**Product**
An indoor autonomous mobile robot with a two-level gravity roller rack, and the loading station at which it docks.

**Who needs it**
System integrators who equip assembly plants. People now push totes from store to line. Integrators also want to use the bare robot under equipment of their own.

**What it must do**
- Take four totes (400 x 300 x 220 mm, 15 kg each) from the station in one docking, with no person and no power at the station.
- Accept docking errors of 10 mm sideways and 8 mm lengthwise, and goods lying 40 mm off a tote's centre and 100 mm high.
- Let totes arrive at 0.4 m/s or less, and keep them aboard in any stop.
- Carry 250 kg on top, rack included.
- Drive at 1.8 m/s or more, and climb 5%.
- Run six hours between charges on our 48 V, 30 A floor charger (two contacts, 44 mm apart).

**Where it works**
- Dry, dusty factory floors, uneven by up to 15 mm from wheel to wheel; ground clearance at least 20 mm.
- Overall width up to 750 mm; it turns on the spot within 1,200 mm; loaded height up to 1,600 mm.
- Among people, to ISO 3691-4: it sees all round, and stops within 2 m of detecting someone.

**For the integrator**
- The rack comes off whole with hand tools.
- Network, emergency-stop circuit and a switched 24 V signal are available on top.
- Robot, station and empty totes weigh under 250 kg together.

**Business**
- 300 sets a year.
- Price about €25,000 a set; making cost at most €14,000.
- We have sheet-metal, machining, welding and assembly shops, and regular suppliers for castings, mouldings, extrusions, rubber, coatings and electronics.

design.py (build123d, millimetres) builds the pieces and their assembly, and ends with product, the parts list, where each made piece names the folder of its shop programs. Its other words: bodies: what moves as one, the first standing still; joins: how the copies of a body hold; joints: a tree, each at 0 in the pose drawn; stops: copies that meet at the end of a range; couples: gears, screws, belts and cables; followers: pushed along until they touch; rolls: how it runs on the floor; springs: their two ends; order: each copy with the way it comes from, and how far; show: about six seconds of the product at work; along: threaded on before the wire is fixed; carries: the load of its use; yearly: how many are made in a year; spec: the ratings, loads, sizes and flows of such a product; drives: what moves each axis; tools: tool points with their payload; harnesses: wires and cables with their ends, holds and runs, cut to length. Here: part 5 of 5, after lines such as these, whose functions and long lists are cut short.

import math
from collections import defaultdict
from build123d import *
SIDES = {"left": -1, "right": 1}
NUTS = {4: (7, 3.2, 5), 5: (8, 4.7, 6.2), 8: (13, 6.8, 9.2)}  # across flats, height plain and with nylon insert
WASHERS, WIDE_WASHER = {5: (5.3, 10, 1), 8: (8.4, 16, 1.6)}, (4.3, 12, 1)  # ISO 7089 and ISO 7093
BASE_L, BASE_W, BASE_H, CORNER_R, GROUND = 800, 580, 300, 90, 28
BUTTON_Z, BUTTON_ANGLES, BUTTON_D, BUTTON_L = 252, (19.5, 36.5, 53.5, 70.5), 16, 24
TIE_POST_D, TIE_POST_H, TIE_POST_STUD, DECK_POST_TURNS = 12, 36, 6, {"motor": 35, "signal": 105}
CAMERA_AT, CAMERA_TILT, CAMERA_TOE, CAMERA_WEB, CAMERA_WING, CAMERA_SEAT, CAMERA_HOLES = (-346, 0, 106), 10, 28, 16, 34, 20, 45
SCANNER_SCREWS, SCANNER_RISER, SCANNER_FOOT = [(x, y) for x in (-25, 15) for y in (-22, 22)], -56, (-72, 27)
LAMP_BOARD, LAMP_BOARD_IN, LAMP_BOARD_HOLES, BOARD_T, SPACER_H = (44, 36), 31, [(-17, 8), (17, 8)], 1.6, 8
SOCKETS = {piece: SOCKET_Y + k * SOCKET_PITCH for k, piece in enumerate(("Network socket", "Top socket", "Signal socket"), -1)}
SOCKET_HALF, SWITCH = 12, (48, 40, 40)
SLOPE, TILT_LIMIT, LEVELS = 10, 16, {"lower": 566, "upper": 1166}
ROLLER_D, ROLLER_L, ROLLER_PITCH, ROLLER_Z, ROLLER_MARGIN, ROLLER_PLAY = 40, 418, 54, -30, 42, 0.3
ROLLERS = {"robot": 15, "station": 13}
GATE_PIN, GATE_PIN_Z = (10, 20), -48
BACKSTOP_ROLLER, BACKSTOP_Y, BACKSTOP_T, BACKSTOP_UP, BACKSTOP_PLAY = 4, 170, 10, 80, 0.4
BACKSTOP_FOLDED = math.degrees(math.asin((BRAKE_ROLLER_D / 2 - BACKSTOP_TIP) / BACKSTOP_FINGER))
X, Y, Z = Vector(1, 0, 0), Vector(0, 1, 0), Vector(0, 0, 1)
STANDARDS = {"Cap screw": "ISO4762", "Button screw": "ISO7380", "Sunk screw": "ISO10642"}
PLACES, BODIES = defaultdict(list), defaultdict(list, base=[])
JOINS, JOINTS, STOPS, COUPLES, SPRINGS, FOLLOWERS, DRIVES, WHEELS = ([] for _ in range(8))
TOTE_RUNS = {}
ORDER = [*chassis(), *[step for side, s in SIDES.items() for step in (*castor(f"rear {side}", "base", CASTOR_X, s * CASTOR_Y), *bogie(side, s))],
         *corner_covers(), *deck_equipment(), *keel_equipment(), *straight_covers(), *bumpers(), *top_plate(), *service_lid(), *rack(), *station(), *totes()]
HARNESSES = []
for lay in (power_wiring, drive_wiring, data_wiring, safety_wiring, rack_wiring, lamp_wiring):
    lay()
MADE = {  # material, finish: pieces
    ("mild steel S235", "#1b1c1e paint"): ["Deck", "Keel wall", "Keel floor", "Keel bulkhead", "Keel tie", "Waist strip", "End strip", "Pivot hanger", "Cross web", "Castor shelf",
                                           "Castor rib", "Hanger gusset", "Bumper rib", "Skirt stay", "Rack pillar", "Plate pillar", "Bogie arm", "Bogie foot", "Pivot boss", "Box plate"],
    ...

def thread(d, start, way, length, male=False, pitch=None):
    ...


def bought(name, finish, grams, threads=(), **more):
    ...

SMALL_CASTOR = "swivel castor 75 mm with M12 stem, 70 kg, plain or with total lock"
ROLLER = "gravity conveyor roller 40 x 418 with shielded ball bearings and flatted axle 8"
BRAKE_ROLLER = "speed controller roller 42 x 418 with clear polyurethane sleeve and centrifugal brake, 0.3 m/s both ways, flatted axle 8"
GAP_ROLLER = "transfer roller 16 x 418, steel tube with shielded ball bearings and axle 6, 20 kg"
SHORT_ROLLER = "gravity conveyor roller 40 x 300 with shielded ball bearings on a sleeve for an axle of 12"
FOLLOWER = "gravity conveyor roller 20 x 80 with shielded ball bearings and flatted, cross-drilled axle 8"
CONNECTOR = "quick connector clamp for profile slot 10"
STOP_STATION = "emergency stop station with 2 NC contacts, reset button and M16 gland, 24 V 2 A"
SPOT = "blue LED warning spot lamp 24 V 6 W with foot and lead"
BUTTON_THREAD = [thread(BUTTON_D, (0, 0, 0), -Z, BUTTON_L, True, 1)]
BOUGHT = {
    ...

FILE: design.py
    "Small castor wheel": bought(SMALL_CASTOR, "black plastic", 140),
    "Battery": bought("lithium-ion battery pack 48 V 34 Ah with BMS protection, thermistors, fuse and charging socket", "#26282c paint", 12000),
    "Battery plug": bought("blind-mate battery connector, 4 power poles 60 V 75 A and 2 signal poles", "black plastic", 140),
    "Plug bush": bought("flanged rubber bush 12 x 4 with steel sleeve for M4", "black rubber", 2, material="rubber EPDM"),
    "Latch foam": bought("self-adhesive foam strip 20 x 10, 110 long", "black rubber", 3, material="foam"),
    "Charge diode": bought("ideal diode module 80 V 50 A", "aluminium", 70),
    "Precharge resistor": bought("wirewound resistor 47 ohm 75 W in an aluminium case", "#b8973f paint", 45),
    "Shunt regulator": bought("shunt regulator 57 V 20 A with built-in brake resistor, 1 kJ a stop, and a thermal contact that also opens on overload", "#17181a paint", 160),
    "Main fuse": bought("fuse holder with fuse 30 A 80 V DC", "grey plastic", 70),
    "Board fuse": bought("fuse holder with fuse 4 A 80 V DC", "grey plastic", 50),
    "Cable clip": bought("cable clip for profile slot 10", "black plastic", 1, material="PA6"),

    "Tie post": bought("cable tie stand-off, 36 high, with steel stud M4", "black plastic", 5, [thread(4, (0, 0, 0), -Z, TIE_POST_STUD, True)]),
    "Battery switch": bought("battery disconnect switch 60 V DC 63 A", "red plastic", 130, [thread(22, (0, 0, 0), Z, 8, True, 1)]),
    "Switch nut": bought("ring nut M22 x 1", "black plastic", 3, [thread(22, (0, 0, 0), Z, 5, pitch=1)]),
    "Contactor": bought("contactor 60 V DC 50 A, coil 24 V 3 W with suppressor, mirror contact", "#8d9298 plastic", 280),
    "Distribution block": bought("two-pole distribution block 80 A with three branch fuses 80 V DC, 2 x 15 A and 10 A", "#3c5f9a plastic", 130),
    "Motor controller": bought("brushless servo controller 48 V 15 A, 30 A peak, with CANopen, quick stop, safe torque off and brake output", "#17181a paint", 520),
    "Safety controller": bought("safety controller 24 V 4 W with speed monitor, ramp-monitored safe stop SS1, short-circuit-proof outputs and CANopen", "#e8c317 plastic", 380),
    "Computer": bought("fanless computer 12 V 20 W with 3 LAN, 2 USB 3, CAN and audio", "#5a5e64 paint", 800),
    "Router": bought("Wi-Fi router 12 V 4 W with 2 LAN ports and built-in aerials", "#c9ccd0 plastic", 160),
    "Loudspeaker": bought("loudspeaker 64 mm 8 ohm 3 W with leads", "black paint", 110),
    "Laser scanner": bought("safety laser scanner 275 degrees, 3 m, 24 V 4 W, Ethernet, 4 control input pairs for 16 monitoring cases", "#141416 plastic", 670, [thread(5, p, -Z, 9) for p in SCANNER_SCREWS]),
    "Depth camera": bought("stereo depth camera 87 x 58 degrees, USB 3, 5 V 2 W", "aluminium", 72, [thread(3, (0, 0, s * CAMERA_HOLES / 2), -X, 7) for s in (-1, 1)]),
    "Proximity sensor": bought("time-of-flight proximity sensor, I2C, 5 V 0.1 W", "#3a1216 plastic", 7, [thread(3, p, -Z, 8) for p in LAMP_BOARD_HOLES]),
    "Side status strip": bought("side-emitting RGB LED bar 386 mm, 5 V 1.5 W", "#1f74f0 plastic", 30),
    "End status strip": bought("side-emitting RGB LED bar 166 mm, 5 V 0.7 W", "#1f74f0 plastic", 13),
    "Red button": bought("red push button 16 mm, 24 V 1 A", "#e0343c plastic", 9, BUTTON_THREAD),
    "Black button": bought("black push button 16 mm, 24 V 1 A", "black plastic", 9, BUTTON_THREAD),
    "Key switch": bought("key switch 16 mm, 24 V 1 A", "#77797c plastic", 18, BUTTON_THREAD),
    "Button nut": bought("ring nut M16 x 1", "black plastic", 1, [thread(BUTTON_D, (0, 0, 0), Z, 4, pitch=1)]),
    **{piece: bought(f"M12 panel socket, {poles}", "nickel", 16, [thread(12, (0, 0, 0), Z, SOCKET_HALF, True, 1)])
       for piece, poles in zip(SOCKETS, ("D-coded, 4 poles, with Ethernet lead", "A-coded, 8 poles, 2 A", "A-coded, 4 poles, 4 A"))},
    "Socket cap": bought("protective cap M12 x 1", "black plastic", 1, [thread(12, (0, 0, 0), -Z, 7, pitch=1)], material="PA6"),
    "Thumb screw": bought("knurled thumb screw DIN 653, M4 x 8", "stainless steel", 6, [thread(4, (0, 0, 0), -Z, 8, True)]),
    "Socket nut": bought("ring nut M12 x 1", "nickel", 3, [thread(12, (0, 0, 0), Z, 3, pitch=1)]),
    "Board spacer": bought("nylon spacer 3.2 x 6 x 8", "white plastic", 0.2, material="PA6"),
    "Deck grommet": bought("grommet for a hole of 10 in 5 mm plate", "black rubber", 0.4, material="rubber EPDM"),
    "Waist grommet": bought("grommet for a hole of 10 in 4 mm plate", "black rubber", 0.4, material="rubber EPDM"),
    "Hatch guard": bought("edge protector for 5 mm plate, 370 long", "black rubber", 9, material="rubber EPDM"),
    "Motor lead guard": bought("edge protector for 5 mm plate, 115 long", "black rubber", 3, material="rubber EPDM"),
    "Signal lead guard": bought("edge protector for 5 mm plate, 150 long", "black rubber", 4, material="rubber EPDM"),
    "Stop box": bought(STOP_STATION, "#e6c619 plastic", 150),
    "Stop button": bought(STOP_STATION, "#d8452f plastic", 60),
    "Reset button": bought(STOP_STATION, "#a4a2a2 plastic", 35),
    "Cable gland": bought(STOP_STATION, "black plastic", 8),
    "Spot lamp": bought(SPOT, "black paint", 130),
    "Spot lens": bought(SPOT, "#2a2af0 plastic", 5),
    "Connector barrel": bought(CONNECTOR, "zinc steel", 36),
    "Connector anchor": bought(CONNECTOR, "zinc steel", 22),
    "Slot nut": bought("slot nut M8 for profile slot 10", "zinc steel", 18, [thread(8, (0, 0, -1), -Z, 12)]),
    "End cap": bought("end cap 45 x 45", "black plastic", 8, material="PA6"),
    "Roller": bought(ROLLER, "aluminium", 230),
    "Roller axle": bought(ROLLER, "zinc steel", 170),
    "Brake roller": bought(BRAKE_ROLLER, "aluminium", 290),
    "Brake roller axle": bought(BRAKE_ROLLER, "zinc steel", 170),
    "Gap roller": bought(GAP_ROLLER, "zinc steel", 170),
    "Gap roller axle": bought(GAP_ROLLER, "zinc steel", 95),
    "Short roller": bought(SHORT_ROLLER, "aluminium", 180),
    "Short roller sleeve": bought(SHORT_ROLLER, "zinc steel", 150),
    "Follower roller": bought(FOLLOWER, "zinc steel", 65),
    "Follower axle": bought(FOLLOWER, "zinc steel", 45),
    "Lid magnet": bought("neodymium disc magnet 10 x 3, 15 N", "nickel", 2),
    "Thick washer": bought("thick washer DIN 7349, 8.4 x 21 x 4", "zinc steel", 9, material="steel C45"),
    "Wide washer": bought("wide washer ISO 7093, 4.3 x 12 x 1", "zinc steel", 0.8, material="mild steel S235"),
    **{f"{state} gate spring": bought("compression spring, wire 0.9, 10 across, 38 coils, free length 140, 0.233 N/mm", "steel", 6, material="spring steel")
       for state in ("Shut", "Open")},
    "Gate buffer": bought("flanged polyurethane bush 22 x 16, a push fit on a pin of 10, flange 30 x 7, 90 Shore A", "black rubber", 8, material="rubber"),
    "Clamp collar": bought("slit clamp collar 12 x 28 x 11 with its screw", "aluminium", 16),
    "Tote": bought("Euro container 400 x 300 x 220", "#d42a1c plastic", 1700, material="PP", prop=True),
    "Reel": bought("reel of goods", "#3f9fdc plastic", 900, prop=True),
    "Small reel": bought("small reel of goods", "#a89888 plastic", 600, prop=True),
    "Cable lug": bought("crimp ring lug DIN 46234, M5 for 6 mm2", "nickel", 2, material="copper"),
    "Gate pin": {"bought": f"ISO2338 {GATE_PIN[0]}x{GATE_PIN[1]}", "finish": "stainless steel", "material": "stainless steel 304"},
    **{f"Washer M{d}": {"bought": f"ISO7089 M{d}"} for d in WASHERS},
    **{f"Nut M{d}": {"bought": f"ISO10511 M{d}"} for d in NUTS},
    **{piece: {"bought": piece.replace(kind, standard), "finish": "zinc steel"} for piece in PLACES for kind, standard in STANDARDS.items() if piece.startswith(kind)},
}

ROLLER_TURNS = {f"{level} roller {k + 1}": math.degrees(2 * TOTE_RUNS[f"{level} first tote"] / ROLLER_D) for level in LEVELS for k in range(ROLLERS["robot"])}
BACKSTOPS_UP = {f"{level} {side} backstop": BACKSTOP_FOLDED - BACKSTOP_UP for level in LEVELS for side in SIDES}
SWIVELS = {f"{axle} {side} swivel": 180 for axle in ("front", "rear") for side in SIDES}

product = {
    "name": "Mobile robot with gravity roller rack and loading station",
    "yearly": 300,
    "pieces": {**{piece: {"folder": piece.lower().replace(" ", "_"), "material": material, "finish": finish}
                  for (material, finish), pieces in MADE.items() for piece in pieces}, **BOUGHT},
    "bodies": dict(BODIES),
    "joins": JOINS,
    "joints": JOINTS,
    "stops": STOPS,
    "couples": COUPLES,
    "springs": SPRINGS,
    "followers": FOLLOWERS,
    "drives": DRIVES,
    "rolls": {"along": [1, 0, 0], "wheels": WHEELS},  # it also steers and turns on the spot by its wheels' speeds
    "tools": [{"on": "Top plate-1", "at": [0, 0, BASE_H], "payload_kg": 250}],  # the rack counts toward it
    "harnesses": HARNESSES,
    "order": ORDER,
    "show": [{"light": True, "seconds": 0.5}, {"move": {**TOTE_RUNS, **ROLLER_TURNS}, "seconds": 2}, {"move": BACKSTOPS_UP, "seconds": 0.3},
             {"move": {"roll": 150, "station": 150, **SWIVELS}, "seconds": 1.5}, {"move": {"roll": 600, "station": 600}, "seconds": 2}],
    "carries": [{"on": ["Top plate-1"], "newtons": 2450}],
    # 95 kg of base, and by estimate 45 kg of rack, 62 kg of station and 8 kg of totes
    "spec": {"grams": 210000, "volts": 48},
}
